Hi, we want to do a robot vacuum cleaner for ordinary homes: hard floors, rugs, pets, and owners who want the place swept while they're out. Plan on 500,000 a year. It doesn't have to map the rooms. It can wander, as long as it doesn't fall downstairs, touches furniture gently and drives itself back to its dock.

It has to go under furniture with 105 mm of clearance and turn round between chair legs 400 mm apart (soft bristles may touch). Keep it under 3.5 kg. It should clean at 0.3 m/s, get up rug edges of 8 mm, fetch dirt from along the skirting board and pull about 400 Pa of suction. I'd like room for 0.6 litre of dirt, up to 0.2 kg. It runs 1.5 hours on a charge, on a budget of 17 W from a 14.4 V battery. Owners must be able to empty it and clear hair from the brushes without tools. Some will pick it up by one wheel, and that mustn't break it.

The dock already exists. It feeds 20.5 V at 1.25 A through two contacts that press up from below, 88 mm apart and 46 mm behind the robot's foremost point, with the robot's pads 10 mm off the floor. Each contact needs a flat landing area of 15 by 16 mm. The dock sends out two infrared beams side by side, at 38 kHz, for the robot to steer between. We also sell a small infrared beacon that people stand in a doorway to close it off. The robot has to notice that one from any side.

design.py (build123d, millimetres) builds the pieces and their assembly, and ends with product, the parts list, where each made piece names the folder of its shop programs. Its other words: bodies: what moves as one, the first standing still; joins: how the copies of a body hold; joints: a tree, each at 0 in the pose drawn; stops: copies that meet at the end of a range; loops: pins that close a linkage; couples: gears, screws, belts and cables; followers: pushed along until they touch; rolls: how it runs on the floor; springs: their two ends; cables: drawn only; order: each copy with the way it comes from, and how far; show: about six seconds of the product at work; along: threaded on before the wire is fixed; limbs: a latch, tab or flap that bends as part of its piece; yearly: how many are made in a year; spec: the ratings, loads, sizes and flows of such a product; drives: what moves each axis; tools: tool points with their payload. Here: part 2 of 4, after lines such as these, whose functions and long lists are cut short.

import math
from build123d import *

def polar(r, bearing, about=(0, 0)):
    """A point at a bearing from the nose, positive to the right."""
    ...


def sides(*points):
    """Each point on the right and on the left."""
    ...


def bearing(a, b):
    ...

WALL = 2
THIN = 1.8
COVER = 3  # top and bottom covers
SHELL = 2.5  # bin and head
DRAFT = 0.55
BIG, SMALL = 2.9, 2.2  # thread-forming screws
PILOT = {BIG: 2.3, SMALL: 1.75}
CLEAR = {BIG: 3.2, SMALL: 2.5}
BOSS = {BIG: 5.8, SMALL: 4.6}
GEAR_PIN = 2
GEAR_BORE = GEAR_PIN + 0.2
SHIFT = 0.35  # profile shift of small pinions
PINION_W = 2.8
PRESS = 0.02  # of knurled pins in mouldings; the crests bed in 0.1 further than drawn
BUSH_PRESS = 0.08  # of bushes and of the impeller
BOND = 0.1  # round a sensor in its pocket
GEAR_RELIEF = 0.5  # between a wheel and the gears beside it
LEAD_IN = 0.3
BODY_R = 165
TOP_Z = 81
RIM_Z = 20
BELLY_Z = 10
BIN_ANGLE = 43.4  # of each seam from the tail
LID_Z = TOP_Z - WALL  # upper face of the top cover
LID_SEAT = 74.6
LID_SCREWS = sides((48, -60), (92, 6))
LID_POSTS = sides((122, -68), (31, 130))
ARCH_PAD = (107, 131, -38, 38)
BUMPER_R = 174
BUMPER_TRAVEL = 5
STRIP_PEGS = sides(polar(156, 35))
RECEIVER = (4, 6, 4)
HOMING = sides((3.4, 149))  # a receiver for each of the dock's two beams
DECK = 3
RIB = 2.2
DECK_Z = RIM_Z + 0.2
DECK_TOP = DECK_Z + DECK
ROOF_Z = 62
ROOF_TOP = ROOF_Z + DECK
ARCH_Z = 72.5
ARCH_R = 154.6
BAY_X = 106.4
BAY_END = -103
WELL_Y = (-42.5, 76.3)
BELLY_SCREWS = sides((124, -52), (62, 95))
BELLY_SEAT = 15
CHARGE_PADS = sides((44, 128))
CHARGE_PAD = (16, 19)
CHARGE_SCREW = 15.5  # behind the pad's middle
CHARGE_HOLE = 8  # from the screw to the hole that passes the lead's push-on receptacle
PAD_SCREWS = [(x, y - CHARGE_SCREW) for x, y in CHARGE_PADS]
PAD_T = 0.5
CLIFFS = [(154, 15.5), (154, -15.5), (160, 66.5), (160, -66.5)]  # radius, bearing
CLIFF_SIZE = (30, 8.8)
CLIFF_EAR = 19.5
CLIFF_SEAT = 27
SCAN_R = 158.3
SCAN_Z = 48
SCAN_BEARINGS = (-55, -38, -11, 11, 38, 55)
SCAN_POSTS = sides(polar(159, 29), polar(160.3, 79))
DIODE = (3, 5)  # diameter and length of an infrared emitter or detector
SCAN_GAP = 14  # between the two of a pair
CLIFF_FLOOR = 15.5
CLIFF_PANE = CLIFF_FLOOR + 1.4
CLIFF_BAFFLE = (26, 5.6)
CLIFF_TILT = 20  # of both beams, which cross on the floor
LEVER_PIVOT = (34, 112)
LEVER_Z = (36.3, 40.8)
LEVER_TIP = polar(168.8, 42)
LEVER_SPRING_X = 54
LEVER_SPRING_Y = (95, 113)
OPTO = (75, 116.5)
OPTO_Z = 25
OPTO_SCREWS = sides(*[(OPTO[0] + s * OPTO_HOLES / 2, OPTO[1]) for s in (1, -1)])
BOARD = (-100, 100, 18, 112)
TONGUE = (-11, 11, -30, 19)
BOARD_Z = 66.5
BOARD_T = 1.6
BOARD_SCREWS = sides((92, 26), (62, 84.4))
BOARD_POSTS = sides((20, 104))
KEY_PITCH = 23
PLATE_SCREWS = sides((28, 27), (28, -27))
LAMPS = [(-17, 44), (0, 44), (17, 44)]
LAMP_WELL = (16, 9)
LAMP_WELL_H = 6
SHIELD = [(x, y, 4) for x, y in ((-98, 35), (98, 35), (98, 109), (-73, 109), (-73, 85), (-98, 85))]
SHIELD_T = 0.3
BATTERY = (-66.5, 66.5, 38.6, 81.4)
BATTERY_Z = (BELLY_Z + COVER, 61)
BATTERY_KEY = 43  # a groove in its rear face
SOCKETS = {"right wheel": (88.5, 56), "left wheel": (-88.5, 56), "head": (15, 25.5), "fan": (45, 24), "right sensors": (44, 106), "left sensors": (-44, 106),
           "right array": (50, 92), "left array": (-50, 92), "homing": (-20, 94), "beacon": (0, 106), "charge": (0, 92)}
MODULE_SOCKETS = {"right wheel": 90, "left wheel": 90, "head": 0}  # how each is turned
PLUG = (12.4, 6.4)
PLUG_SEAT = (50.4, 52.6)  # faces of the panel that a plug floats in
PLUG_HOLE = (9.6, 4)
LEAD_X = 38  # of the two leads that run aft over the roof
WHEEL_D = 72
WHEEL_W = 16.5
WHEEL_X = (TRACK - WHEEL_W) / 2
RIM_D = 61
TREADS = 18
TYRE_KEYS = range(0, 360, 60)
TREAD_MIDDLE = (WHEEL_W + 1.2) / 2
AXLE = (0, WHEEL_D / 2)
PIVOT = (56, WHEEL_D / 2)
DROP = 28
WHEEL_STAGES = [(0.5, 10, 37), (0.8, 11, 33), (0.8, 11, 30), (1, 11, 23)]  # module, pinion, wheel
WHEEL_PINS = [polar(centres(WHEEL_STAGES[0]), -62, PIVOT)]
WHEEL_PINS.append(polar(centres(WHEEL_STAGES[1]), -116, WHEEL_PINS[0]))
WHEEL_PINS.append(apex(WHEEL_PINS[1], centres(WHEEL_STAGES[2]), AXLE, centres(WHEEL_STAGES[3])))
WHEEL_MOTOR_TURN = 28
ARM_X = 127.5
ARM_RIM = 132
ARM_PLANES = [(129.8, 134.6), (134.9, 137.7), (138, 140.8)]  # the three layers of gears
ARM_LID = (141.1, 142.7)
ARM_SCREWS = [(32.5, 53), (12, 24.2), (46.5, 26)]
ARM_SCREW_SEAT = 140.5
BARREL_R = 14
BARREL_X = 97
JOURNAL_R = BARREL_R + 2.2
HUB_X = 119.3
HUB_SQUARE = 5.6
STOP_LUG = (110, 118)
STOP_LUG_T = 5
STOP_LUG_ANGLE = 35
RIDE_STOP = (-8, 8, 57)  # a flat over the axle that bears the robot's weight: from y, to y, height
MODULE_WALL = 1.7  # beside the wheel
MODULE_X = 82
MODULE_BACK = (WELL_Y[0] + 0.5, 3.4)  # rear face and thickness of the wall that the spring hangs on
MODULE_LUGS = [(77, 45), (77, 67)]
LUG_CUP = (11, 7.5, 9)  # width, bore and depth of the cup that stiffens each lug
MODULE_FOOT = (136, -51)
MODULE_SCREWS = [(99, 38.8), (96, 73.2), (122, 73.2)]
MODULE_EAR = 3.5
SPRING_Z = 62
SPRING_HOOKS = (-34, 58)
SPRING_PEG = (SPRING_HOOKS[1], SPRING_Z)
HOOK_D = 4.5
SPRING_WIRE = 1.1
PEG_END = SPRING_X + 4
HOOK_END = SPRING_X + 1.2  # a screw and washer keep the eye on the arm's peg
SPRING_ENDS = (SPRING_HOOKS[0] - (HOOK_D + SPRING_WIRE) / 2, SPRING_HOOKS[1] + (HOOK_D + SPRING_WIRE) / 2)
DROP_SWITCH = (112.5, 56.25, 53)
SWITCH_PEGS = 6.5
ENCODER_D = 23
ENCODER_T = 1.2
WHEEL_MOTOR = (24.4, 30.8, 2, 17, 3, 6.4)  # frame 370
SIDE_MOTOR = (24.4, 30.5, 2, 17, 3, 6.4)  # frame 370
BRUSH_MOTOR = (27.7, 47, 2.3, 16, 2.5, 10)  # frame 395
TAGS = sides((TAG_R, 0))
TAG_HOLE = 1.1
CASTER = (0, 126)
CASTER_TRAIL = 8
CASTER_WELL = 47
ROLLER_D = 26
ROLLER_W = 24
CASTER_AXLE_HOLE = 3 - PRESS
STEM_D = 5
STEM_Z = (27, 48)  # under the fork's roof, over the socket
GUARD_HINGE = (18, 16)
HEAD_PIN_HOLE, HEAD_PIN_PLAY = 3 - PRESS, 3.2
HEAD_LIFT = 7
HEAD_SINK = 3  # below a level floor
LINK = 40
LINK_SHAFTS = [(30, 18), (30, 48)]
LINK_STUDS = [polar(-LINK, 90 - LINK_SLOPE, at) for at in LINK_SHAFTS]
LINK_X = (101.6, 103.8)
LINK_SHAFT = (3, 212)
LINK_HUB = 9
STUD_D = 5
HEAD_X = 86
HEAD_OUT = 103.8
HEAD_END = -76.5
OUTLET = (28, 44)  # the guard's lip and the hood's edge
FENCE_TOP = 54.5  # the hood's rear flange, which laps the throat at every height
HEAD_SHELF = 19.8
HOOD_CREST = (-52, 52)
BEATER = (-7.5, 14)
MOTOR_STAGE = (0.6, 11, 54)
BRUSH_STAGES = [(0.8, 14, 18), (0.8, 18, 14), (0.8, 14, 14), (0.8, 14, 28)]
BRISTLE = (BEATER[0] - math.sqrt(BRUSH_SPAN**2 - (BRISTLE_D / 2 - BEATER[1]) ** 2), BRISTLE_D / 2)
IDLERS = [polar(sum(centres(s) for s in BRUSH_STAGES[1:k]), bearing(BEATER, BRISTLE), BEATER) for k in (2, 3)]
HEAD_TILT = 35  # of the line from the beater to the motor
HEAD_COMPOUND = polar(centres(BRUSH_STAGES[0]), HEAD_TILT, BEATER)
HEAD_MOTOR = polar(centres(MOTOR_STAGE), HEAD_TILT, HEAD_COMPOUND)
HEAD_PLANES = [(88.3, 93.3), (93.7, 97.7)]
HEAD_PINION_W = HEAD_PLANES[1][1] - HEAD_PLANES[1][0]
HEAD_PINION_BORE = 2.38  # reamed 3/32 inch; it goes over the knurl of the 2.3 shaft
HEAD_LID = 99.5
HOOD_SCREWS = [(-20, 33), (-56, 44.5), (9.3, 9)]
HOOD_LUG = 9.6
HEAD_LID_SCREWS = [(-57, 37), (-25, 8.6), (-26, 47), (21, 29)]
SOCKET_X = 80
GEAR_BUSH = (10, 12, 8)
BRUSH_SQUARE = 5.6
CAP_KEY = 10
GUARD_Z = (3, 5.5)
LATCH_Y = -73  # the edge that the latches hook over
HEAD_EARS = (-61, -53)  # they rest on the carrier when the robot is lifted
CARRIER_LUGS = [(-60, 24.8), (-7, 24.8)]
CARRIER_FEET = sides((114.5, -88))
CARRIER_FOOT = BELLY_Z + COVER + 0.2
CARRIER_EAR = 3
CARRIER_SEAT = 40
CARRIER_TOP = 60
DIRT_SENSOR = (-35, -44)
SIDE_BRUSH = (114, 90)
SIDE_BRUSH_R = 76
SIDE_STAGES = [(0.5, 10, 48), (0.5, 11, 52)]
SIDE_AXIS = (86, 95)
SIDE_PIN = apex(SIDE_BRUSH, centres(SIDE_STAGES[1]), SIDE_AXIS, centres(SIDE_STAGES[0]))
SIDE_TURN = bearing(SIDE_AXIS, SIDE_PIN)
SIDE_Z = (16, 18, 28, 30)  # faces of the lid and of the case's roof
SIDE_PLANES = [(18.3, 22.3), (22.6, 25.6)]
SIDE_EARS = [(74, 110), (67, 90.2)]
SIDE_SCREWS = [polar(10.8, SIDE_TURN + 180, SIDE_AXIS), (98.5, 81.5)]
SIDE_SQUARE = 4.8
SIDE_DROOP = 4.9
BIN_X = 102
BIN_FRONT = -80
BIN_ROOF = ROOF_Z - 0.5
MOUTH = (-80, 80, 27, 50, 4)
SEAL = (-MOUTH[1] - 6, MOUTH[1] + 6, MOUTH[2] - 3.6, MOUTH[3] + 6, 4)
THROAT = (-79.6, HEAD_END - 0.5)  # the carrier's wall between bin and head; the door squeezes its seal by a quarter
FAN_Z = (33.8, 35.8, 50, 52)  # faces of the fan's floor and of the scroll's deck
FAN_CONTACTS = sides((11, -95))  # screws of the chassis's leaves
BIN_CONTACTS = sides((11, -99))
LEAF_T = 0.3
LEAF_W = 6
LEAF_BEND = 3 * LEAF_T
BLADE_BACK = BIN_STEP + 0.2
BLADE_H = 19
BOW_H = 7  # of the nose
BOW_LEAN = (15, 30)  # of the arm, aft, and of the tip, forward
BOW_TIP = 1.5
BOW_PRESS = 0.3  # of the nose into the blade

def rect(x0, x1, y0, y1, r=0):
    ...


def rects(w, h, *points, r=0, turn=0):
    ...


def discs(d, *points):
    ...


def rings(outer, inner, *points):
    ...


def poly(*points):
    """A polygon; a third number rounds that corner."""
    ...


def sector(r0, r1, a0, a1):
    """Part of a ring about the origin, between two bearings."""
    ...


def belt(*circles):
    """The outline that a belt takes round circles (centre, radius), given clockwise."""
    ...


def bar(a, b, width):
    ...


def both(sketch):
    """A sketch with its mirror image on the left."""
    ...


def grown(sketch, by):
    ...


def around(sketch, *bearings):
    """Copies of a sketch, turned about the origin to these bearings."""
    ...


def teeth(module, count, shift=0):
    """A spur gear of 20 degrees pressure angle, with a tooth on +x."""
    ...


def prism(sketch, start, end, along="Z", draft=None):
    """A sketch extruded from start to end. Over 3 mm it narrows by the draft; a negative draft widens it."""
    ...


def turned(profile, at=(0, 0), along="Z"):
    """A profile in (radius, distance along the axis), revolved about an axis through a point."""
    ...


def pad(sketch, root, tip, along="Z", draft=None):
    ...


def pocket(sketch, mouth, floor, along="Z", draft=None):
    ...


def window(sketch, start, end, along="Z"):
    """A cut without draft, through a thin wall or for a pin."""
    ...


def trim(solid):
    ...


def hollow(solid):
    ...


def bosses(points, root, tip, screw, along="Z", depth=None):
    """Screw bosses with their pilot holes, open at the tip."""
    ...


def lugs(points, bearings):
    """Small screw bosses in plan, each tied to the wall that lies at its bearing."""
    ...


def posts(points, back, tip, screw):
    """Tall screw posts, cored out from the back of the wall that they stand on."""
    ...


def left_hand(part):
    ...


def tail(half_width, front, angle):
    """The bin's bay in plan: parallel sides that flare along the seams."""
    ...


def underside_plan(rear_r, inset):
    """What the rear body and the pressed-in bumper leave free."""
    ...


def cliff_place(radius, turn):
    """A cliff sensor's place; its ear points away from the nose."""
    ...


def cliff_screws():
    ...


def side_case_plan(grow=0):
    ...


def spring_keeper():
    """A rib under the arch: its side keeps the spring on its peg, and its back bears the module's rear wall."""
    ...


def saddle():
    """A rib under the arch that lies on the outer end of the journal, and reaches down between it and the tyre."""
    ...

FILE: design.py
def make_chassis():
    arches = both(rect(BAY_X - 0.2, 170, *WELL_Y, 3)) & discs(2 * ARCH_R)
    wells = rect(-BAY_X, BAY_X, -200, WELL_Y[1]) + (rect(-170, 170, *WELL_Y) & discs(2 * ARCH_R)) + rect(BATTERY[0] - 3, BATTERY[1] + 3, 70, BATTERY[3] + 0.7)
    caster_roof = 35
    with BuildPart() as p:
        # low deck, raised roof over head, battery and bin, wheel arches and caster well
        pad(underside_plan(BODY_R - COVER - 0.4, 7.4) - tail(BAY_X, -100, BIN_ANGLE + 0.6), DECK_Z, DECK_TOP)
        pad(grown(wells, DECK) & rect(-200, 200, BAY_END, 200), ROOF_TOP, DECK_Z, draft=-DRAFT)
        pad(grown(arches, DECK), ROOF_TOP, ARCH_Z + DECK)
        pad(both(rect(*ARCH_PAD, 2)), ARCH_Z + DECK, LID_Z - 0.3)
        pad(discs(CASTER_WELL + 2 * DECK, CASTER), caster_roof + DECK, DECK_Z, draft=-DRAFT)
        bosses(BOARD_SCREWS[2:], DECK_TOP, BOARD_Z, SMALL, depth=7)
        pocket(wells, ROOF_Z, DECK_Z - 1, draft=-DRAFT)
        pocket(arches, ROOF_Z, ARCH_Z)
        pocket(both(grown(rect(*ARCH_PAD, 2), -1.5)), ARCH_Z, LID_Z - 0.3 - DECK)
        pocket(discs(CASTER_WELL, CASTER), caster_roof, DECK_Z - 1, draft=-DRAFT)
        pad(discs(9.4, CASTER), caster_roof, STEM_Z[1])
        pad(Pos(0, -BUMPER_TRAVEL) * sector(166, BUMPER_R - WALL - 0.04, -4, 4), DECK_Z, DECK_TOP)  # buffer of the bumper
        # boxed wings beside the bin
        webs = rects(60, 2.2, *[(BAY_X + 31, y) for y in (-60.5, -76, -98)])
        pad(both(sector(158, 161, 109, 135) + (webs & discs(2 * 159))), DECK_TOP, ROOF_TOP)
        # keepers of the wheel springs and the drop switches, and the ribs that stand on the swing arms
        pad(both(rect(ARM_X - 0.2, ARM_X + 2.7, RIDE_STOP[0] - 1, RIDE_STOP[1] + 1)), LID_Z - 0.3 - DECK, RIDE_STOP[2])
        add([spring_keeper(), left_hand(spring_keeper())])
        pad(both(rects(8, 1.8, (DROP_SWITCH[0], DROP_SWITCH[1] - 1))), ARCH_Z, DROP_SWITCH[2] + 6)
        add([saddle(), left_hand(saddle())])
        # battery well
        x0, x1, y0, y1 = BATTERY
        pad(rect(x0 - 3, x1 + 3, y0 - 3, WELL_Y[1]) - rect(x0 - 0.6, x1 + 0.6, y0 - 0.6, 90), ROOF_Z, BATTERY_Z[0] + 0.3)
        pad(rect(x0 + 2, x1 - 2, y1 + 1.2, y1 + 3.2), DECK_Z, BATTERY_Z[0] + 0.3)
        pad(rects(1.5, 38, *sides((32, 60), (54, 60))), ROOF_Z, BATTERY_Z[1])
        pad(rect(BATTERY_KEY - 1, BATTERY_KEY + 1, y0 - 1.5, y0 + 2), ROOF_Z, BATTERY_Z[0] + 0.3)
        # ribs that hold the bin level
        pad(both(rect(94, 96, BAY_END + 3, BIN_FRONT)), ROOF_Z, BIN_ROOF + 0.25)
        # stops over the head, ribs on the roof and under the keys
        pad(rects(1.5, 24, *sides((60, HOOD_CREST[0] + 4))), ROOF_Z, HOOD_CREST[1] + HEAD_LIFT)
        ribs = rects(2 * BAY_X, RIB, (0, BAY_END + 16), (0, BAY_END + 28)) + rects(RIB, 27, *sides(*[(x, BAY_END + 14.5) for x in (26, 52, 78, 100)]))
        ribs += rects(RIB, 92, *sides((62, -29), (81, -29), (100, -29))) + rects(38, RIB, *sides(*[(81, y) for y in (-58, -41, -24, -7, 14)]))
        ribs += rects(RIB, 33, *sides((9, -58.5), (26, -58.5))) + rects(52, RIB, (0, -59), (0, -44))
        pad(ribs - rects(7, 4, (LEAD_X, BAY_END + 16), (LEAD_X, BAY_END + 28)), ROOF_TOP, ROOF_TOP + 7)
        pad(discs(2.4, (LEAD_X + 3, 6), (LEAD_X - 3, -2), (LEAD_X + 3, -42), (LEAD_X - 3, -50)), ROOF_TOP, ROOF_TOP + 6)  # pegs for the leads
        pad(rects(1.2, 5, *[(x + s * (LEAF_W / 2 + 0.75), y - 4.5) for x, y in FAN_CONTACTS for s in (1, -1)]), ROOF_TOP, BOARD_Z + 1.2)  # keep the fan's contacts square
        pad(rects(11, 1.6, (0, KEY_PITCH / 2), (0, -KEY_PITCH / 2), (0, TONGUE[2] + 1.5), (0, KEY_PITCH + 7)), ROOF_TOP, BOARD_Z)
        # bosses on the roof
        bosses(LID_SCREWS + PLATE_SCREWS, ROOF_TOP, LID_SEAT, BIG, depth=10)
        pad(discs(BOSS[SMALL], *BOARD_SCREWS[:2]), ROOF_Z, ROOF_Z - 1)
        bosses(BOARD_SCREWS[:2], ROOF_TOP, BOARD_Z, SMALL, depth=BOARD_Z - ROOF_Z + 1)
        bosses(FAN_CONTACTS, ROOF_TOP, BOARD_Z, SMALL, depth=BOARD_Z - ROOF_Z)
        posts(LID_POSTS, DECK_Z, LID_SEAT, BIG)
        posts(BOARD_POSTS, DECK_Z, BOARD_Z, BIG)
        posts(SCAN_POSTS[:2], DECK_Z, SCAN_Z, BIG)
        pad(both(lugs(SCAN_POSTS[2:3], [bearing(SCAN_POSTS[2], (0, 0))])) - discs(2 * ARCH_R + DECK), SCAN_Z, DECK_TOP, draft=-DRAFT)
        pocket(discs(PILOT[SMALL], *SCAN_POSTS[2:]), SCAN_Z, SCAN_Z - 18)
        posts(sides(*MODULE_LUGS), ROOF_TOP, PIVOT[1], BIG)
        posts(CARRIER_LUGS, ROOF_TOP, CARRIER_SEAT, BIG)
        # bosses on and under the deck
        pad(discs(BOSS[BIG], *BELLY_SCREWS, *PAD_SCREWS), DECK_Z, BELLY_SEAT)
        pad(rects(CHARGE_PAD[0] - 2, 1.6, *[(x, y + d) for x, y in CHARGE_PADS for d in (-4, 7)]), DECK_Z, BELLY_Z + 0.5)
        from_below = sides(MODULE_FOOT) + CARRIER_FEET + SIDE_EARS
        pad(discs(BOSS[BIG], *from_below), DECK_TOP, DECK_TOP + 7)
        pocket(discs(PILOT[BIG], *from_below), DECK_Z, DECK_TOP + 7)
        pad(discs(BOSS[BIG], *PAD_SCREWS), DECK_TOP, DECK_TOP + 1.5)
        pocket(discs(PILOT[BIG], *BELLY_SCREWS, *PAD_SCREWS), BELLY_SEAT, DECK_TOP + 1.5)
        bosses(cliff_screws(), DECK_TOP, CLIFF_SEAT, SMALL, depth=CLIFF_SEAT - DECK_Z)
        pad(discs(BOSS[SMALL], *OPTO_SCREWS), DECK_Z, DECK_Z - 2.7)
        bosses(OPTO_SCREWS, DECK_TOP, OPTO_Z, SMALL, depth=OPTO_Z - DECK_Z + 2.7)
        # posts and spring cradles of the bump levers
        pad(discs(7.2, *sides(LEVER_PIVOT)), DECK_TOP, LEVER_Z[0] - 0.1)
        pad(discs(5.4, *sides(LEVER_PIVOT)), LEVER_Z[0] - 0.1, LEVER_Z[1] + 0.3)
        pocket(discs(PILOT[BIG], *sides(LEVER_PIVOT)), LEVER_Z[1] + 0.3, DECK_Z)
        x, y = LEVER_SPRING_X, LEVER_SPRING_Y[0]
        spring_z = sum(LEVER_Z) / 2
        pad(both(rect(x - 4.8, x + 4.8, y - 1.5, y + 7) - rect(x - 3.4, x + 3.4, y, y + 8)), spring_z + 4, DECK_TOP, draft=-DRAFT)
        pad(both(rect(x - 0.6, x + 0.6, y - 1, y + 9)), spring_z - 3.1, DECK_TOP, draft=-DRAFT)
        # openings
        pocket(discs(STEM_D + 0.1, CASTER), STEM_Z[1], caster_roof, draft=-DRAFT)
        pocket(side_case_plan(0.8) + rect(80, 131, WELL_Y[1] - 4, WELL_Y[1] + 8) + bar(SIDE_BRUSH, polar(170, bearing((0, 0), SIDE_BRUSH)), 22), SIDE_Z[3] + 1, DECK_Z - 1, draft=-DRAFT)
        pocket(Sketch() + [cliff_place(*c) * rect(-CLIFF_SIZE[0] / 2 - 0.3, CLIFF_SIZE[0] / 2 + 0.3, *[math.copysign(1, c[1]) * y for y in (-4.7 - 4 * (abs(c[1]) > 45), 15)])
                           for c in CLIFFS], CLIFF_SEAT + 5, DECK_Z - 1, draft=-DRAFT)
        window(both(bar((STRIP_PEGS[0][0], STRIP_PEGS[0][1] - 0.1), (STRIP_PEGS[0][0], STRIP_PEGS[0][1] - BUMPER_TRAVEL - 0.5), 4.25)), DECK_Z, DECK_TOP)
        window(discs(6, *[(x + math.copysign(CHARGE_HOLE, x), y) for x, y in PAD_SCREWS]), DECK_Z, DECK_TOP)
        window(discs(9, *sides((166.3, 20))), DECK_Z, DECK_TOP)  # room for the bumper's end bosses as it swings
        window(rect(-18, 18, 47, 74, 6) + [rects(PLUG[0] + 5.6, PLUG[1] + 5.6, SOCKETS[name], r=1, turn=turn) for name, turn in MODULE_SOCKETS.items()], ROOF_Z, ROOF_TOP)
    return p.part

def make_scan_holder():
    """Each emitter and detector lies at the back of a black channel of its own."""
    floor, (d, length), front = SCAN_Z + WALL, DIODE, SCAN_R + 7.4
    (x, y), (w, deep, h) = HOMING[0], RECEIVER
    channels = lambda width, y0, y1: around(both(rect((SCAN_GAP - width) / 2, (SCAN_GAP + width) / 2, y0, y1)), *SCAN_BEARINGS)
    with BuildPart() as p:
        pad(sector(SCAN_R, front, -67, 67) + sector(SCAN_R, SCAN_R + 4.8, -81, 81) + discs(7.4, *SCAN_POSTS[:2]) + rect(-2 * x - 0.7, 2 * x + 0.7, y - deep / 2 - 1.4, SCAN_R + 1), SCAN_Z, floor)
        pad(sector(SCAN_R, SCAN_R + 1.6, 2.4, 26) + sector(SCAN_R, SCAN_R + 1.6, -26, -2.4) + both(sector(SCAN_R, SCAN_R + 1.6, 32, 67)), floor, floor + 11)
        pad(channels(d + 3, SCAN_R + 0.6, front - 0.5) + around(rect(-0.7, 0.7, SCAN_R + 1, front - 0.1), *SCAN_BEARINGS), floor, floor + 7)
        pocket(channels(d + BOND, SCAN_R - 2, front + 1), floor, floor + 11, draft=-DRAFT)
        # twin tunnel of the homing receivers: each sees its own side of the nose
        pad(rect(-2 * x - 0.7, 2 * x + 0.7, y - deep / 2 - 1.4, front - 0.3), floor, floor + 7)
        pocket(rects(w + BOND, deep + BOND, *HOMING) + both(rect(0.7, 2 * x - 0.7, y + deep / 2, front + 1)) + rects(1.8, 6, *sides((x, y - deep / 2))), floor, floor + 11, draft=-DRAFT)
        window(discs(CLEAR[BIG], *SCAN_POSTS[:2]) + discs(CLEAR[SMALL], *SCAN_POSTS[2:]), SCAN_Z, floor)
    return p.part


def make_cliff_housing():
    (length, width), top = CLIFF_SIZE, CLIFF_SEAT + 1.6
    with BuildPart() as p:
        pad(rects(length, width, r=3), CLIFF_SEAT, CLIFF_FLOOR)
        pad(rects(length, width, r=3) + bar((0, 0), (CLIFF_EAR, 0), 5.6), CLIFF_SEAT, top)
        pocket(rects(CLIFF_BAFFLE[0] + BOND, CLIFF_BAFFLE[1] + BOND), CLIFF_PANE, top, draft=-DRAFT)
        window(rects(1, width + 1), CLIFF_FLOOR, CLIFF_FLOOR + 0.6)  # a groove across the middle of the pane
        window(discs(CLEAR[SMALL], (CLIFF_EAR, 0)), CLIFF_SEAT, top)
    return p.part


def make_cliff_baffle():
    """Black, and seated on the pane: two channels aim emitter and detector at one spot of the floor."""
    (length, width), d = CLIFF_BAFFLE, DIODE[0]
    outline = rect(-length / 2, length / 2, CLIFF_PANE, CLIFF_SEAT + 1.6)
    beams = lambda across: around(rect(-across / 2, across / 2, 10, 40), CLIFF_TILT, -CLIFF_TILT)
    with BuildPart() as p:
        pad(outline, -width / 2, -d / 2, "Y")
        pad(outline & (beams(d + 2.8) + rect(-7, 7, CLIFF_PANE, CLIFF_PANE + 1.4)), -d / 2, width / 2, "Y")
        pocket(beams(d + BOND), -d / 2, width / 2, "Y", -DRAFT)
    return p.part


def make_right_lever():
    z0, z1 = LEVER_Z
    x, seat = LEVER_SPRING_X, LEVER_SPRING_Y[1]
    with BuildPart() as p:
        pad(discs(9.4, LEVER_PIVOT) + bar(LEVER_PIVOT, LEVER_TIP, 3.4) + discs(6, LEVER_TIP) + rect(x - 3.5, x + 3.5, seat, seat + 3), z0, z1)
        pad(belt((LEVER_PIVOT, 4.4), ((x + 8, seat + 8), 4.4), (LEVER_TIP, 2.6)) - rect(x - 3.5, x + 3.5, seat - 6, seat), z0, z0 + 2.2)  # flange against bending
        pad(rect(x - 1.6, x + 1.6, seat - 4, seat + 1), (z0 + z1) / 2 - 1.4, (z0 + z1) / 2 + 1.4)
        blade = rect(OPTO[0] - 0.7, OPTO[0] + 0.7, OPTO[1] + 0.8, OPTO[1] + 7)
        pad(blade, z0, z0 + 2)
        pad(blade, z0, OPTO_Z + 4.5)
        window(discs(5.6, LEVER_PIVOT), z0, z1)
    return p.part


def make_left_lever():
    return left_hand(make_right_lever())


def contact(path, thickness, radius, width, hole):
    """A strip with its width along x, bent through points (y, z) on its middle. hole: diameter, leg and y."""
    with BuildPart() as p:
        with BuildSketch(Plane.YZ):
            with BuildLine():
                FilletPolyline(*path, radius=radius + thickness / 2)
            trace(line_width=thickness)
        extrude(amount=width / 2, both=True)
        window(discs(hole[0], (0, hole[2])), 0, 10)
    return p.part


def leaf(heel, *way):
    """Spring strip: its foot lies round the screw, and from the heel behind it it rises through points (y, z)."""
    return [(3.5, LEAF_T / 2), (heel, LEAF_T / 2), *way], LEAF_T, LEAF_BEND, LEAF_W, (CLEAR[SMALL], 0, 0)


def upright_leaf(reach):
    """An upright leaf, whose back stands this far behind the screw."""
    heel = LEAF_T / 2 - reach
    return leaf(heel, (heel, BLADE_H))


def bowed_leaf(reach):
    """A leaf that leans aft to a round nose this far behind the screw; its heel and its tip stay clear of the blade."""
    arm, tip = BOW_LEAN
    centre = (LEAF_BEND + LEAF_T - reach, BOW_H)
    nose = polar((LEAF_BEND + LEAF_T / 2) / math.cos(math.radians(arm + tip) / 2), (tip - arm) / 2 - 90, centre)
    return leaf(nose[0] + (nose[1] - LEAF_T / 2) * math.tan(math.radians(arm)), nose, polar(BOW_TIP, tip, nose))


PAD_STEP = (PAD_T - CHARGE_PAD[1] / 2, BELLY_SEAT - BELLY_Z - PAD_T / 2)
PAD_STRIP = ([(CHARGE_PAD[1] / 2, PAD_T / 2), (PAD_STEP[0], PAD_T / 2), PAD_STEP, (-CHARGE_SCREW - 4, PAD_STEP[1])], PAD_T, PAD_T, CHARGE_PAD[0], (CLEAR[BIG], 2, -CHARGE_SCREW))
FAN_STRIP = bowed_leaf(FAN_CONTACTS[0][1] - BLADE_BACK - LEAF_T + BOW_PRESS)
BIN_STRIP = upright_leaf(BIN_CONTACTS[0][1] - BLADE_BACK)


def make_charge_pad():
    return contact(*PAD_STRIP)


def make_fan_contact():
    return contact(*FAN_STRIP)


def make_bin_contact():
    return contact(*BIN_STRIP)


def make_main_board():
    with BuildPart() as p:
        with BuildSketch() as plan:
            add(rect(*BOARD, 2) + rect(*TONGUE, 1))
            fillet([v for v in plan.vertices() if abs(v.X) < 20 and abs(v.Y - BOARD[2]) < 0.01], 1)
            add(discs(CLEAR[SMALL], *BOARD_SCREWS) + discs(CLEAR[BIG], *BOARD_POSTS) + discs(7, *PLATE_SCREWS[:2]), mode=Mode.SUBTRACT)
        extrude(amount=BOARD_T)
    return p.part


def make_board_shield():
    with BuildPart() as p:
        pad(poly(*SHIELD) - discs(LAMP_WELL[1], *LAMPS), 0, SHIELD_T)
    return p.part


def make_lamp_well():
    with BuildPart() as p:
        pad(rings(*LAMP_WELL), 0, LAMP_WELL_H, draft=0)
    return p.part


def coil(outer, wire, length):
    with BuildPart() as p:
        Cylinder(outer / 2, length, align=(Align.CENTER, Align.CENTER, Align.MIN))
        Cylinder(outer / 2 - wire, length, align=(Align.CENTER, Align.CENTER, Align.MIN), mode=Mode.SUBTRACT)
    return p.part


# Coil springs: outer diameter, wire, fitted length
WHEEL_SPRING = (8, SPRING_WIRE, SPRING_ENDS[1] - SPRING_ENDS[0])
LEVER_SPRING = (6, 0.6, LEVER_SPRING_Y[1] - LEVER_SPRING_Y[0])
RELEASE_SPRING = (9, 0.6, TOP_Z - 3.4 - FAN_Z[3])
CONTACT_SPRING = (8, 0.7, BOARD_Z - BATTERY_Z[1])


def make_wheel_spring():
    outer, wire, length = WHEEL_SPRING
    r = (outer - wire) / 2
    with BuildPart() as p:
        add(Pos(0, 0, 2 * r - wire / 2) * coil(outer, wire, length - 4 * r + wire))
        for z in (r, length - r):  # eyes
            pad(rings(outer, outer - 2 * wire, (0, z)), -wire / 2, wire / 2, "Y")
        pad(rects(outer - wire, wire), 2 * r - wire / 2, 2 * r + wire / 2)
        pad(rects(outer - wire, wire), length - 2 * r - wire / 2, length - 2 * r + wire / 2)
        trim(prism(discs(2 * outer), 0, length, draft=0))
    return p.part


def make_lever_spring():
    return coil(*LEVER_SPRING)


def make_release_spring():
    return coil(*RELEASE_SPRING)


def make_contact_spring():
    return coil(*CONTACT_SPRING)


# Caster, about its stem


def make_caster_fork():
    roof, half = STEM_Z[0], ROLLER_W / 2 + 0.4
    bay = rect(-half, half, -30, ROLLER_D / 2 - CASTER_TRAIL + 1.2, 3)
    with BuildPart() as p:
        add(turned(poly((0, 15), (22, 15, 4), (22.2, roof + WALL), (0, roof + WALL))))
        hollow(turned(poly((0, 16.8), (20.2, 16.8, 2.2), (20.4, roof + 3), (0, roof + 3))) - prism(grown(bay, THIN), roof + 3, 14, draft=-DRAFT))
        for s in (1, -1):  # cheeks for the axle
            cheek = prism(belt(((-CASTER_TRAIL, ROLLER_D / 2), 3.6), ((-CASTER_TRAIL - 4, 15.6), 1), ((-CASTER_TRAIL + 4, 15.6), 1)), s * (half + 0.1), s * (half + 3), "X")
            add(cheek & prism(rect(-30, 30, -30, 30) - grown(bay, 0.1), 17, 8))
        pocket(bay, roof, 8, draft=-DRAFT)
        pad(discs(9.4), roof + WALL, 34.8)
        window(discs(STEM_D - 0.06), roof, 35)
        window(discs(CASTER_AXLE_HOLE, (-CASTER_TRAIL, ROLLER_D / 2)), -20, 20, "X")
    return p.part


def make_caster_roller():
    r, half = ROLLER_D / 2, ROLLER_W / 2
    with BuildPart() as p:
        with BuildSketch(Plane.XZ):
            with BuildLine():
                ThreePointArc((r - 2, -half), (r, 0), (r - 2, half))
                section = [(r - 3.3, half), (r - 3.45, 1), (3.4, 1), (3.25, half), (1.75, half)]
                Polyline((r - 2, half), *section, (1.6, 0), *[(u, -v) for u, v in section[::-1]], (r - 2, -half))
            make_face()
        revolve(axis=Axis.Z)
    return p.part


STEM_RING = (4, 0.8)  # an O-ring: it squeezes through the socket, and keeps the caster in until it is pulled
STEM_GROOVE = (STEM_Z[1] - STEM_Z[0] + 0.1, 1.2, STEM_RING[0])  # from the head, width, diameter
STEM_KNURL = (1, 7)
STEM_END = STEM_GROOVE[0] + 3.5
STEM_PROFILE = [(0, -1.5), (3.2, -1.5), (3.5, -1.2), (3.5, 0), (STEM_D / 2, 0), (STEM_D / 2, STEM_END - 0.5), (STEM_D / 2 - 0.5, STEM_END), (0, STEM_END)]


def make_caster_stem():
    at, width, d = STEM_GROOVE
    with BuildPart() as p:
        add(turned(poly(*STEM_PROFILE)))
        window(rings(STEM_D + 1, d), at, at + width)
    return p.part


# Gears, along z


def compound(wheel, wheel_z, pinion, pinion_z, shift=SHIFT):
    """A wheel and a pinion (module, teeth) in one moulding, each from the height where they meet to its end."""
    with BuildPart() as p:
        pad(teeth(*wheel, -SHIFT), *wheel_z, draft=0)
        pad(teeth(*pinion, shift), *pinion_z, draft=0)
        window(discs(GEAR_BORE), wheel_z[1], pinion_z[1])
    return p.part


def waist(wheel_plane, pinion_plane, relief=GEAR_RELIEF):
    """The spans of a compound gear's wheel and pinion, from the layers that they run in."""
    if pinion_plane > wheel_plane:
        return (wheel_plane[1] - relief, wheel_plane[0]), (wheel_plane[1] - relief, pinion_plane[1])
    return (wheel_plane[0] + relief, wheel_plane[1]), (wheel_plane[0] + relief, pinion_plane[0])


WHEEL_WAISTS = [waist(*[[x - ARM_X for x in ARM_PLANES[i]] for i in layers]) for layers in ((1, 2), (2, 1), (1, 0))]
HEAD_WAIST = waist([HEAD_PLANES[1][0] - HEAD_X, HEAD_PLANES[1][1] - HEAD_X - 0.4], [x - HEAD_X for x in HEAD_PLANES[0]], 1.5 * GEAR_RELIEF)
SIDE_WAIST = waist(*SIDE_PLANES[::-1])


def wheel_compound(k):
    (m0, _, wheel), (m1, pinion, _) = WHEEL_STAGES[k : k + 2]
    return compound((m0, wheel), WHEEL_WAISTS[k][0], (m1, pinion), WHEEL_WAISTS[k][1])


def make_first_gear():
    return wheel_compound(0)


def make_second_gear():
    return wheel_compound(1)


def make_third_gear():
    return wheel_compound(2)


def make_output_gear():
    module, _, count = WHEEL_STAGES[3]
    z0, z1 = [x - ARM_X for x in ARM_PLANES[0]]
    hub, end = HUB_X - ARM_X, ARM_LID[1] - ARM_X - 0.2
    with BuildPart() as p:
        pad(teeth(module, count, -SHIFT), z0, z1, draft=0)
        window(rings(16, 8), z1, z1 - 2.4)
        pad(discs(7.85), z0, hub)  # runs in the bush
        pad(rects(HUB_SQUARE, HUB_SQUARE, r=0.5), hub, hub - 4.8)
        pad(discs(6), z1, end)
        pocket(discs(PILOT[BIG]), hub - 4.8, z0)
        pocket(discs(2.9), end, z0)
    return p.part


def pinion(stage, width, shaft):
    with BuildPart() as p:
        pad(teeth(*stage[:2], SHIFT), 0, width, draft=0)
        window(discs(shaft), 0, width)
        hollow(Solid.make_cone(shaft / 2 + LEAD_IN, shaft / 2 - LEAD_IN, 2 * LEAD_IN))
    return p.part


def make_pinion():
    return pinion(WHEEL_STAGES[0], PINION_W, WHEEL_MOTOR[2])


def make_head_pinion():
    return pinion(MOTOR_STAGE, HEAD_PINION_W, HEAD_PINION_BORE)


def make_head_compound():
    return compound((MOTOR_STAGE[0], MOTOR_STAGE[2]), HEAD_WAIST[0], BRUSH_STAGES[0][:2], HEAD_WAIST[1], 0)


def make_idler():
    z0, z1 = [x - HEAD_X for x in HEAD_PLANES[0]]
    with BuildPart() as p:
        pad(teeth(*BRUSH_STAGES[2][:2]), z0, z1, draft=0)
        window(discs(GEAR_BORE), z0, z1)
    return p.part


def socket_gear(stage, stub):
    """A brush's gear; its hub runs in the case and holds the square socket."""
    z0, z1 = [x - HEAD_X for x in HEAD_PLANES[0]]
    mouth = SOCKET_X - HEAD_X
    with BuildPart() as p:
        pad(teeth(stage[0], stage[2]), z0, z1, draft=0)
        pad(discs(GEAR_BUSH[0] - 0.15), z0, mouth)
        pocket(rects(BRUSH_SQUARE + 0.4, BRUSH_SQUARE + 0.4, r=1), mouth, z1 - 2.4)
        if stub:
            window(rings(16.5, 9.5), z1, z1 - 2.4)
            pad(discs(5), z1, HEAD_LID - HEAD_X + 1.5)
            window(discs(2), HEAD_LID - HEAD_X + 1.5, z1 - 2.4)
    return p.part


def make_beater_gear():
    return socket_gear(BRUSH_STAGES[0], False)


def make_bristle_gear():
    return socket_gear(BRUSH_STAGES[3], True)


def make_side_compound():
    return compound((SIDE_STAGES[0][0], SIDE_STAGES[0][2]), SIDE_WAIST[0], SIDE_STAGES[1][:2], SIDE_WAIST[1])


SIDE_HUB_TOP = 11.8


def make_side_output():
    z0, z1 = SIDE_PLANES[0]
    with BuildPart() as p:
        pad(teeth(SIDE_STAGES[1][0], SIDE_STAGES[1][2], -SHIFT), z0, z1, draft=0)
        window(rings(21, 6) - around(rect(-0.7, 0.7, 0, 12), 0, 120, 240), z1, z1 - 2)
        pad(discs(7), z0, SIDE_HUB_TOP)
        pad(rects(SIDE_SQUARE, SIDE_SQUARE, r=0.4), SIDE_HUB_TOP, SIDE_HUB_TOP - 3)
        pad(discs(5.6), z1, SIDE_PLANES[1][1] + 0.1)
        pad(discs(4), SIDE_PLANES[1][1] + 0.1, SIDE_Z[3] - 0.2)
        # two barbed prongs, ramped both ways, so that the brush snaps on and pulls off; slides in the mould form the barbs
        add(turned(poly((0, 9), (2.2, 9), (2.2, 6.9), (2.5, 6.38), (2.5, 6.2), (1.8, 5.1), (0, 5.1))))
        window(rects(2, 8), 5, SIDE_HUB_TOP)
        pocket(discs(2), SIDE_Z[3], SIDE_HUB_TOP + 1.5)
    return p.part


# Wheel module


def arm_plan(grow=0):
    return belt((PIVOT, BARREL_R + 0.4 + grow), (WHEEL_PINS[1], 16.4 + grow), (AXLE, 14.8 + grow), (WHEEL_PINS[2], 15.2 + grow), (ARM_SCREWS[0], 4.7 + grow),
                (WHEEL_PINS[0], 12.4 + grow))


def motor_holes(motor, at, turn):
    return [polar(motor[3] / 2, turn + a, at) for a in (0, 180)]


def motor_seat(motor, at, turn):
    """Holes for a motor's pilot boss and its two screws."""
    return discs(motor[5] + 0.1, at) + discs(motor[4] + 0.2, *motor_holes(motor, at, turn))


def stop_lug(angle):
    """The lug on the arm's barrel, so many degrees above the horizontal."""
    return Pos(*PIVOT) * Rot(0, 0, angle) * rect(BARREL_R - 1, 22, -STOP_LUG_T / 2, STOP_LUG_T / 2)


def make_right_arm():
    floor, hook = ARM_X + WALL, SPRING_PEG
    with BuildPart() as p:
        pad(arm_plan(), ARM_X, ARM_RIM, "X", 1)
        window(arm_plan(-1.6), ARM_RIM, floor, "X")
        pad(discs(2 * BARREL_R, PIVOT), BARREL_X, ARM_X, "X", -DRAFT)
        pocket(discs(WHEEL_MOTOR[0] + 0.2, PIVOT), ARM_X, BARREL_X, "X", -DRAFT)
        pad(stop_lug(STOP_LUG_ANGLE) + discs(5, polar(21.3, 48.3, PIVOT)), *STOP_LUG, "X")  # its nose presses the drop switch
        pad(belt((hook, 4), ((hook[0] + 1, 50), 3), ((hook[0] - 9, 52), 2)) - arm_plan(-0.8), ARM_X, ARM_X + 3, "X")
        pad(discs(HOOK_D, hook), ARM_X + 3, HOOK_END, "X")
        pocket(discs(PILOT[SMALL], hook), HOOK_END, ARM_X, "X")
        pad(rect(*RIDE_STOP[:2], AXLE[1], RIDE_STOP[2]) - arm_plan(-0.8), ARM_X, ARM_X + 3, "X")
        pad(discs(14, AXLE), ARM_X, HUB_X + 0.3, "X")
        pad(discs(5, WHEEL_PINS[2]), ARM_X, ARM_X - 1.5, "X")
        for at, top in ((WHEEL_PINS[0], ARM_PLANES[1][0]), (WHEEL_PINS[1], ARM_PLANES[1][0])):
            pad(discs(4.8, at), floor, top - 0.2, "X")
        bosses(ARM_SCREWS, floor, ARM_SCREW_SEAT - 1.6, SMALL, "X")
        window(discs(10 - BUSH_PRESS, AXLE) + motor_seat(WHEEL_MOTOR, PIVOT, WHEEL_MOTOR_TURN), HUB_X, floor, "X")
        pocket(discs(10.4, AXLE), HUB_X, floor - 4.6, "X", 1.2)
        window(discs(GEAR_PIN - PRESS, *WHEEL_PINS[:2]), ARM_X + 1.2, ARM_PLANES[1][0], "X")
        pocket(discs(GEAR_PIN + 0.2, *WHEEL_PINS[:2]), ARM_PLANES[1][0], ARM_X + 4.1, "X", 1)
        window(discs(GEAR_PIN - PRESS, WHEEL_PINS[2]), ARM_X - 1.5, floor, "X")
    return p.part


def make_right_arm_lid():
    inner, outer = ARM_LID

    def slope(inset):
        return prism(poly((120, -30), (150, -30), (150, 34.5 - 2.6 * inset), (130, 82.5 - 2.6 * inset), (120, 82.5)), 0, 80, draft=0)

    with BuildPart() as p:
        add(prism(arm_plan(), ARM_RIM, outer, "X") & slope(0))
        hollow(prism(arm_plan(-1.6), ARM_RIM, inner, "X") & slope(1.6))
        pad(discs(9.4, AXLE), inner, inner - 2.8, "X", DRAFT)
        pad(discs(4.4, WHEEL_PINS[2]), inner, ARM_PLANES[1][1] + 0.2, "X")
        add(prism(discs(7.2, *ARM_SCREWS), inner, ARM_SCREW_SEAT - 1.6, "X") & prism(arm_plan(-0.8), ARM_RIM, outer, "X"))
        window(discs(4.6, *ARM_SCREWS), outer, ARM_SCREW_SEAT, "X")
        window(discs(CLEAR[SMALL], *ARM_SCREWS) + discs(6.15, AXLE) + discs(GEAR_PIN + 0.05, *WHEEL_PINS), outer, ARM_RIM + 1, "X")
    return p.part


def lug_corner(angle, r, side):
    """A point on the lug's upper (1) or lower (-1) face."""
    return polar(side * STOP_LUG_T / 2, -angle, polar(r, 90 - angle, PIVOT))


def journal(top):
    """Half of the tube that the barrel turns in, closed at its inner end."""
    way = 1 if top else -1
    with BuildPart() as p:
        pad(discs(2 * JOURNAL_R, PIVOT), MODULE_X - 1, ARM_X, "X", 0)
        trim(prism(rect(MODULE_X, ARM_X - 0.3, 30, 80), PIVOT[1], PIVOT[1] + way * 20))
    return p.part


def journal_room(way):
    bore = turned(poly((0, MODULE_X), (BARREL_R + 0.1, MODULE_X), (BARREL_R + 0.1, BARREL_X), (BARREL_R + 0.4, ARM_X + 1), (0, ARM_X + 1)), PIVOT, "X")
    return bore & prism(rect(MODULE_X + WALL, 140, 30, 80), PIVOT[1], PIVOT[1] + way * 20)


def make_right_module():
    z, (rear, back), foot = PIVOT[1], MODULE_BACK, DECK_Z - WALL
    r, face = BARREL_R + 3, BAY_X + MODULE_WALL
    collar = poly((r - 2, BAY_X - 2.3), (r, BAY_X - 0.3), (r, face + 0.3), (r - 2, face + 2.3))  # blends the journal into the wall
    lugs = Sketch() + [bar(at, (BAY_X, at[1]), LUG_CUP[0]) for at in MODULE_LUGS]
    with BuildPart() as p:
        add(journal(False))
        pad(lugs & rect(0, MODULE_X + WALL + 1, 30, 80), z, z - LUG_CUP[2])
        pad(discs(BOSS[SMALL] + 0.3, *MODULE_SCREWS), z, z - 7)
        # walls round the wheel
        pad(rect(BAY_X, BAY_X + MODULE_WALL, rear, PIVOT[0] - 12), z, foot)
        add(turned(collar, PIVOT, "X") & prism(rect(MODULE_X, ARM_X, 30, 80), z, foot, draft=0))
        pad(rect(BAY_X, BAY_X + MODULE_WALL, rear, 35), z, ROOF_Z - 0.3)
        pad(rect(BAY_X + 0.5, 147, rear, 42) - rect(BAY_X, 143.6, rear + back, 50), foot, ARCH_Z - 0.1)
        pad(bar(MODULE_FOOT, (MODULE_FOOT[0], rear - 2.5), 9), foot, DECK_Z)
        pad(rect(ARM_X + 0.2, ARM_X + 3.6, rear + 1.2, SPRING_HOOKS[0] + 3.2), z + 4, SPRING_Z + 3)  # rib and peg of the spring
        pad(discs(HOOK_D, (SPRING_HOOKS[0], SPRING_Z)), ARM_X + 1, PEG_END, "X", 0)
        hollow(journal_room(-1))
        pocket(discs(PILOT[SMALL], *MODULE_SCREWS), z, z - 7)
        pocket(discs(LUG_CUP[1], *MODULE_LUGS), z - LUG_CUP[2], z - WALL)
        window(discs(CLEAR[BIG], *MODULE_LUGS, MODULE_FOOT), z, foot)
    return p.part


def make_right_module_cover():
    z, (x, y, seat) = PIVOT[1], DROP_SWITCH
    sweep_room = poly((PIVOT[0] + 5, z), (85, z), (85, 64), lug_corner(STOP_LUG_ANGLE + DROP, 30, 1), lug_corner(STOP_LUG_ANGLE + DROP, 10, 1))
    with BuildPart() as p:
        add(journal(True))
        pad(Sketch() + [bar(at, (at[0], PIVOT[0]), 5.2) for at in MODULE_SCREWS], z + MODULE_EAR, z, draft=-DRAFT)
        pad(rects(13, 6.5, (x, y)), seat, z + BARREL_R, draft=-DRAFT)
        pad(discs(2.04, (x - SWITCH_PEGS / 2, y), (x + SWITCH_PEGS / 2, y)), seat, seat + 5, draft=0)
        pad(rects(PLUG[1] + 3, PLUG[0] + 2.6, SOCKETS["right wheel"]), PLUG_SEAT[1], z + 11, draft=-DRAFT)
        hollow(journal_room(1))
        pocket(rects(PLUG[1], PLUG[0], SOCKETS["right wheel"]), PLUG_SEAT[0], z + 10, draft=-DRAFT)
        # the lug's notch: its end stops the drop, its sides locate the arm
        hollow(prism(sweep_room, STOP_LUG[0] - 1, STOP_LUG[1] + 1, "X", 0) & prism(rect(STOP_LUG[0] - 0.2, STOP_LUG[1] + 0.2, 50, 90), z, z + 30, draft=-DRAFT))
        pocket(discs(4.5, *MODULE_SCREWS), z + MODULE_EAR, z + 16, draft=-DRAFT)
        pocket(discs(8.2, *MODULE_LUGS), z, z + 20, draft=-DRAFT)
        pocket(discs(CLEAR[SMALL], *MODULE_SCREWS), z, z + MODULE_EAR, draft=-DRAFT)
        # the plug's panel; its leads are laid in through a slot from the parting face
        window(rects(*PLUG_HOLE, SOCKETS["right wheel"], turn=90), *PLUG_SEAT)
        pocket(rect(MODULE_X - 1, MODULE_X + 15, PIVOT[0] - 1.6, PIVOT[0] + 1.6), z, z + 20, draft=-DRAFT)
    return p.part


def make_left_arm():
    return left_hand(make_right_arm())


def make_left_arm_lid():
    return left_hand(make_right_arm_lid())


def make_left_module():
    return left_hand(make_right_module())


def make_left_module_cover():
    return left_hand(make_right_module_cover())


WHEEL_SEAT = 2.5


def make_wheel():
    r, hub = RIM_D / 2, HUB_X - WHEEL_X
    with BuildPart() as p:
        add(turned(poly((0, 0), (r + 1.5, 0), (r + 1.4, 1.2), (r, 1.2), (r - 0.2, WHEEL_W), (r - 2.2, WHEEL_W), (r - 2.5, WALL), (5.6, WALL), (5.45, hub), (0, hub))))
        pad(around(rect(-0.7, 0.7, 5, r - 1), *range(0, 360, 60)), WALL, hub - 1.5)
        pad(around(rect(-1, 1, r - 1, r + 1.2), *TYRE_KEYS), 1.2, WHEEL_W)
        pocket(rects(HUB_SQUARE + 0.25, HUB_SQUARE + 0.25), hub, hub - 5)
        window(discs(6), 0, WHEEL_SEAT)
        window(discs(CLEAR[BIG]), 0, hub)
    return p.part


def make_tyre():
    r, middle = WHEEL_D / 2, TREAD_MIDDLE
    groove = rect(-2.4, 2.4, r - 3, r + 1)  # deep, so that the lugs hook a rug's edge
    with BuildPart() as p:
        add(turned(poly((RIM_D / 2 - 0.7, 1.2), (r, 1.2, 0.8), (r, WHEEL_W, 0.8), (RIM_D / 2 - 0.9, WHEEL_W))))
        window(around(groove, *[360 / TREADS * (k + 0.25) for k in range(TREADS)]), 0, middle)
        window(around(groove, *[360 / TREADS * (k + 0.75) for k in range(TREADS)]), middle, WHEEL_W)
        window(around(rect(-1, 1, 20, RIM_D / 2 + 1.2), *TYRE_KEYS), 0, WHEEL_W)
    return p.part


def make_encoder_board():
    with BuildPart() as p:
        pad(rings(ENCODER_D, 5) - discs(TAG_HOLE, *TAGS), 0, ENCODER_T)
    return p.part

# Side brush


def make_side_case():
    _, foot, roof, top = SIDE_Z
    with BuildPart() as p:
        pad(side_case_plan(), foot, top)
        pad(Sketch() + [bar(at, SIDE_AXIS, 7.5) for at in SIDE_EARS], foot, DECK_Z)
        pocket(side_case_plan(-1.5), foot, roof)
        pad(discs(4.6, SIDE_PIN) + discs(6.6, SIDE_BRUSH), roof, SIDE_PLANES[1][1] + 0.3)
        pad(lugs(SIDE_SCREWS, (SIDE_TURN + 180, 190)) & side_case_plan(-0.8), foot, roof, draft=-DRAFT)
        pocket(discs(PILOT[SMALL], *SIDE_SCREWS), foot, roof)
        window(motor_seat(SIDE_MOTOR, SIDE_AXIS, SIDE_TURN + 90) + discs(GEAR_PIN - PRESS, SIDE_PIN)
               + discs(4.15, SIDE_BRUSH) + discs(CLEAR[BIG], *SIDE_EARS), foot, top)
    return p.part


def make_side_lid():
    under, top = SIDE_Z[:2]
    with BuildPart() as p:
        pad(side_case_plan(), top, under, draft=1)
        pad(rings(31, 28, SIDE_BRUSH), under, under - 2.4, draft=1)
        pad(discs(10.6, SIDE_BRUSH), under, SIDE_HUB_TOP + 0.3)
        window(discs(4.5, *SIDE_SCREWS), under, under + 1)
        window(discs(7.15, SIDE_BRUSH) + discs(GEAR_PIN + 0.05, SIDE_PIN) + discs(CLEAR[SMALL], *SIDE_SCREWS), SIDE_HUB_TOP, top)
    return p.part


SIDE_ARMS = (0, 120, 240)
SIDE_SEAT = 6.8
SPIDER_Z = 8.8
TUFT_ROOT = (36, 4.4)  # radius, height


def make_side_hub():
    with BuildPart() as p:
        add(turned(poly((0, 4.8), (12, 4.8, 6), (13.5, SPIDER_Z), (13.5, SIDE_HUB_TOP), (11.9, SIDE_HUB_TOP), (11.8, SPIDER_Z), (10.6, SPIDER_Z), (9.5, 6.8), (5, 6.8),
                        (4.95, SIDE_HUB_TOP), (0, SIDE_HUB_TOP))))
        window(around(rect(-2.3, 2.3, 11, 15), *SIDE_ARMS), SPIDER_Z, SIDE_HUB_TOP)
        window(rects(SIDE_SQUARE + 0.2, SIDE_SQUARE + 0.2), SIDE_HUB_TOP, SIDE_HUB_TOP - 3)
        window(discs(5.6), 4.8, SIDE_SEAT)  # the prongs' barbs spread under this ledge
        window(discs(4.6), 4.8, SIDE_HUB_TOP)
    return p.part


def tuft_place(turn):
    return Rot(0, 0, -turn) * Pos(0, *TUFT_ROOT) * Rot(-90 - SIDE_DROOP, 0, 0)


def make_side_tuft():
    with BuildPart() as p:
        pad(discs(2.6), 0, 8, draft=0)
        with BuildSketch(Plane.XY.offset(8)):
            Circle(1.3)
        with BuildSketch(Plane.XY.offset(SIDE_BRUSH_R - TUFT_ROOT[0])):
            Ellipse(3.4, 1)
        loft()
    return p.part


def make_side_spider():
    r, z = TUFT_ROOT
    side = poly((10, SPIDER_Z), (16, SPIDER_Z, 8), (r - 5, z - 1.1, 8), (r - 1, z - 1.4), (r - 1, z + 1.5), (r - 4.5, z + 1.8, 5), (16.5, SPIDER_Z + 2.8, 11), (10, SPIDER_Z + 2.8))
    with BuildPart() as p:
        pad(rings(23.4, 9.7), SPIDER_Z, SPIDER_Z + 2.8)
        for turn in SIDE_ARMS:
            add(Rot(0, 0, -turn) * prism(side, -2.2, 2.2, "X", 0))
            add(tuft_place(turn) * turned(poly((0, -4), (2.2, -4), (2.75, 0), (2.75, 7), (1.3, 7), (1.3, 0), (0, 0))))
    return p.part


# Cleaning head


def hood_section(inset=0):
    crest, top = HOOD_CREST
    foot = GUARD_Z[1] + 0.5 - bool(inset)
    end = HEAD_END - bool(inset)
    return poly((10.2 - inset, foot), (10 - inset, 31.6 - inset, 17.3 - inset), (-16 - 0.53 * inset, 31.6 - inset, 3 + inset), (-30 - 0.53 * inset, top - inset, 17.8 - inset),
                (crest, top - inset), (end, OUTLET[1] + SHELL - inset - 0.24 * bool(inset)), (end - 0.4, foot))


def make_hood():
    wall, shelf, out = -HEAD_X, HEAD_SHELF, -HEAD_LID - THIN
    (stud_y, _), (_, upper) = LINK_STUDS
    (y, z), r = HOOD_SCREWS[1], BOSS[BIG] / 2
    eyes = discs(BOSS[BIG], *HOOD_SCREWS) + poly((y - r + 0.01, z), (y + r - 0.01, z), (y + r + 0.1, z + 5.4), (y - r - 0.1, z + 5.4))
    with BuildPart() as p:
        add(prism(hood_section(), wall - 1, HEAD_X, "X", 0) & prism(rect(wall, 100, -100, 50), GUARD_Z[1], 60))
        hollow(prism(hood_section(SHELL), wall, HEAD_X + 1, "X", 0) & prism(rect(wall + WALL, 100, -100, 50), GUARD_Z[1] - 1, 60))
        pad(eyes, HEAD_X, HEAD_X - HOOD_LUG, "X", 0)
        pocket(discs(PILOT[BIG], *HOOD_SCREWS), HEAD_X, HEAD_X - 8.2, "X")
        pad(rect(wall + 0.4, HEAD_X, HEAD_END, HEAD_END + WALL), OUTLET[1] + 1, FENCE_TOP)
        # shelf on the left: it rests on the carrier, takes the latch, and carries the guard's hinge and the links' studs
        pad(rect(out, wall + 1, LATCH_Y, 8) + rect(out, wall - 0.1, 0, GUARD_HINGE[0] + 3) + rect(-HEAD_OUT, out + 1, *HEAD_EARS), shelf, shelf + WALL)
        pad(discs(6, GUARD_HINGE) + rect(GUARD_HINGE[0] - 2.99, GUARD_HINGE[0] + 2.99, GUARD_HINGE[1], shelf), out, wall - 0.1, "X", 0)
        pad(rect(out, out + WALL, -60, 9), shelf, GUARD_Z[1] + 0.5)
        pad(rect(out, out + 2.4, stud_y - 7, stud_y + 7) + rects(10, 1.8, (out + 6, stud_y - 6), (out + 6, stud_y + 6)), shelf + WALL, upper + 4.5)
        pad(discs(STUD_D, *LINK_STUDS), out + 1, -LINK_X[1], "X", 0)
        window(discs(HEAD_PIN_HOLE, GUARD_HINGE), out, wall, "X")
        for y, z in (BEATER, BRISTLE):  # slots for the bearing caps
            pocket(rect(wall - 5, wall + 4, y - CAP_KEY / 2 - 0.15, y + CAP_KEY / 2 + 0.15), z + CAP_KEY / 2 + 0.1, GUARD_Z[1], draft=-DRAFT)
        window(discs(14, DIRT_SENSOR), 45, 55)
        window(discs(20.4, DIRT_SENSOR), HOOD_CREST[1] - 0.7, 55)
    return p.part


def head_case_plan(grow=0):
    return belt(((HOOD_SCREWS[1][0], 10), 6 + grow), (HOOD_SCREWS[1], 6 + grow), (HEAD_MOTOR, 13.9 + grow), ((GUARD_HINGE[0] + 1.5, GUARD_HINGE[1]), 5.5 + grow),
                ((HOOD_SCREWS[2][0], 9.5), 5.5 + grow))


def make_head_case():
    floor = HEAD_X + WALL
    with BuildPart() as p:
        pad(head_case_plan(), HEAD_X, HEAD_LID, "X")
        pad(poly((-50, GUARD_Z[1] + 0.5), (HEAD_END - 0.4, GUARD_Z[1] + 0.5), (HEAD_END, FENCE_TOP), (HEAD_END + 4, FENCE_TOP), HOOD_CREST, (-40, HOOD_CREST[1])), HEAD_X, floor, "X")
        pad(rect(LATCH_Y, -61.5, HEAD_SHELF, HEAD_SHELF + WALL), floor, HEAD_LID, "X")
        pocket(head_case_plan(-1.6), HEAD_LID, floor, "X")
        pad(discs(GEAR_BUSH[1] + 3.6, BEATER, BRISTLE), HEAD_X, SOCKET_X, "X")
        pad(discs(4.8, *IDLERS, HEAD_COMPOUND) - discs(13, BEATER), HEAD_X, HEAD_X - 1.5, "X")
        pad(discs(6, GUARD_HINGE), floor, HEAD_LID, "X")
        add(prism(lugs(HEAD_LID_SCREWS, (-90, 180, -5, 90)) & head_case_plan(-0.8), HEAD_LID, floor, "X", -DRAFT))
        pocket(discs(PILOT[SMALL], *HEAD_LID_SCREWS), HEAD_LID, floor + 1.5, "X")
        window(discs(GEAR_BUSH[1] - BUSH_PRESS, BEATER, BRISTLE), floor, SOCKET_X, "X")
        pocket(discs(GEAR_BUSH[1] + 0.4, BEATER, BRISTLE), SOCKET_X, floor - 4.6, "X", 1.2)
        pocket(discs(3.4, GUARD_HINGE), HEAD_LID, floor + 3.6, "X")
        window(discs(GEAR_PIN - PRESS, *IDLERS, HEAD_COMPOUND) + discs(CLEAR[BIG], *HOOD_SCREWS) + discs(HEAD_PIN_HOLE, GUARD_HINGE)
               + motor_seat(BRUSH_MOTOR, HEAD_MOTOR, HEAD_TILT + 90), SOCKET_X, HEAD_LID, "X")
    return p.part


def make_head_lid():
    with BuildPart() as p:
        pad(head_case_plan(), HEAD_LID, HEAD_LID + THIN, "X")
        pad(discs(4.8, *IDLERS) + discs(2.6, polar(-5.6, HEAD_TILT, BEATER)), HEAD_LID, HEAD_PLANES[0][1] + 0.3, "X")  # bosses of the idlers, thrust post of the beater's gear
        pad(discs(5, HEAD_COMPOUND) + discs(8.4, BRISTLE), HEAD_LID, HEAD_PLANES[1][1] - 0.1, "X", 2)
        pad(discs(STUD_D, *LINK_STUDS) + rect(*HEAD_EARS, HEAD_SHELF, HEAD_SHELF + WALL), HEAD_LID + THIN, HEAD_OUT, "X")
        pocket(discs(GEAR_PIN + 0.05, *IDLERS, HEAD_COMPOUND) + discs(5.1, BRISTLE) + discs(3.2, GUARD_HINGE), HEAD_PLANES[0][1], HEAD_OUT, "X", -DRAFT)
        window(discs(CLEAR[SMALL], *HEAD_LID_SCREWS), HEAD_LID, HEAD_OUT, "X")
        window(discs(2, *LINK_STUDS), HEAD_OUT, HEAD_LID + THIN, "X")
    return p.part


def make_link():
    """Its hub is pressed on a shaft, which keeps the head level from side to side."""
    thick, eye = LINK_X[1] - LINK_X[0], (-LINK, 0)
    with BuildPart() as p:
        pad(belt(((0, 0), 2.9), (eye, STUD_D / 2 + 1.7)), 0, -thick)
        pad(discs(5.8), -thick, -LINK_HUB)
        window(discs(LINK_SHAFT[0] - PRESS) + discs(STUD_D + 0.2, eye), 0, -LINK_HUB)
    return p.part


def make_carrier():
    inner, front, end, foot, ledge = HEAD_OUT + 0.3, 33.1, -107, CARRIER_FOOT, BIN_X + 0.4
    socket_x, socket_y = SOCKETS["head"]
    with BuildPart() as p:
        pad(rect(-inner - 2.1, inner + 2.1, THROAT[0], front + 2.1) - rect(-inner, inner, -120, front), foot, CARRIER_TOP)
        pad(both(rect(inner + 0.2, inner + 2, end, THROAT[0] + 2)), DECK_Z - CARRIER_EAR, 30)
        pad(both(rect(ledge, inner + 1, end, BIN_FRONT - 2)), DECK_Z - CARRIER_EAR, RIM_Z - 0.1)  # ledges for the bin's runners
        pad(both(rect(ledge - 0.4, inner + 1, HEAD_EARS[0] - 1, HEAD_EARS[1] + 1)), foot, HEAD_SHELF - HEAD_SINK)
        pad(both(bar(CARRIER_FEET[0], (inner + 5.4, CARRIER_FEET[0][1]), 10)), DECK_Z - CARRIER_EAR, DECK_Z)
        pad(Sketch() + [bar(at, (at[0], front - 2.2), 7.4) for at in CARRIER_LUGS], CARRIER_SEAT, CARRIER_SEAT - WALL)
        # throat: the head slides along its front, and the bin's seal lies on its back
        wall = rect(-inner - 1, inner + 1, MOUTH[2] + 9, CARRIER_TOP) + rect(SEAL[0] - 2, SEAL[1] + 2, RIM_Z + 0.5, CARRIER_TOP)
        add(prism(wall - rect(*MOUTH), *THROAT, "Y", 0) & prism(rect(-110, 110, THROAT[0] - 5, THROAT[1]), RIM_Z, CARRIER_TOP))
        # panel of the plug, slotted for its leads, and the ribs under it and under the lugs
        pad(rect(socket_x - 9, socket_x + 9, socket_y - 4.4, front + 1), *PLUG_SEAT)
        for x, width, top in [(socket_x, 20, PLUG_SEAT[1])] + [(x, 9, CARRIER_SEAT) for x, _ in CARRIER_LUGS]:
            add(prism(rects(width, 6, (x, front)), foot, top) & prism(rect(-inner, inner, front - 0.5, front + 1.3), top, foot))
        window(rects(*PLUG_HOLE, SOCKETS["head"]) + rects(3.2, 6, (socket_x, socket_y - 3)), *PLUG_SEAT)
        window(discs(CLEAR[BIG], *CARRIER_LUGS, *CARRIER_FEET), foot, CARRIER_SEAT)
        window(discs(HEAD_PIN_PLAY, *LINK_SHAFTS), -120, 120, "X")
    return p.part
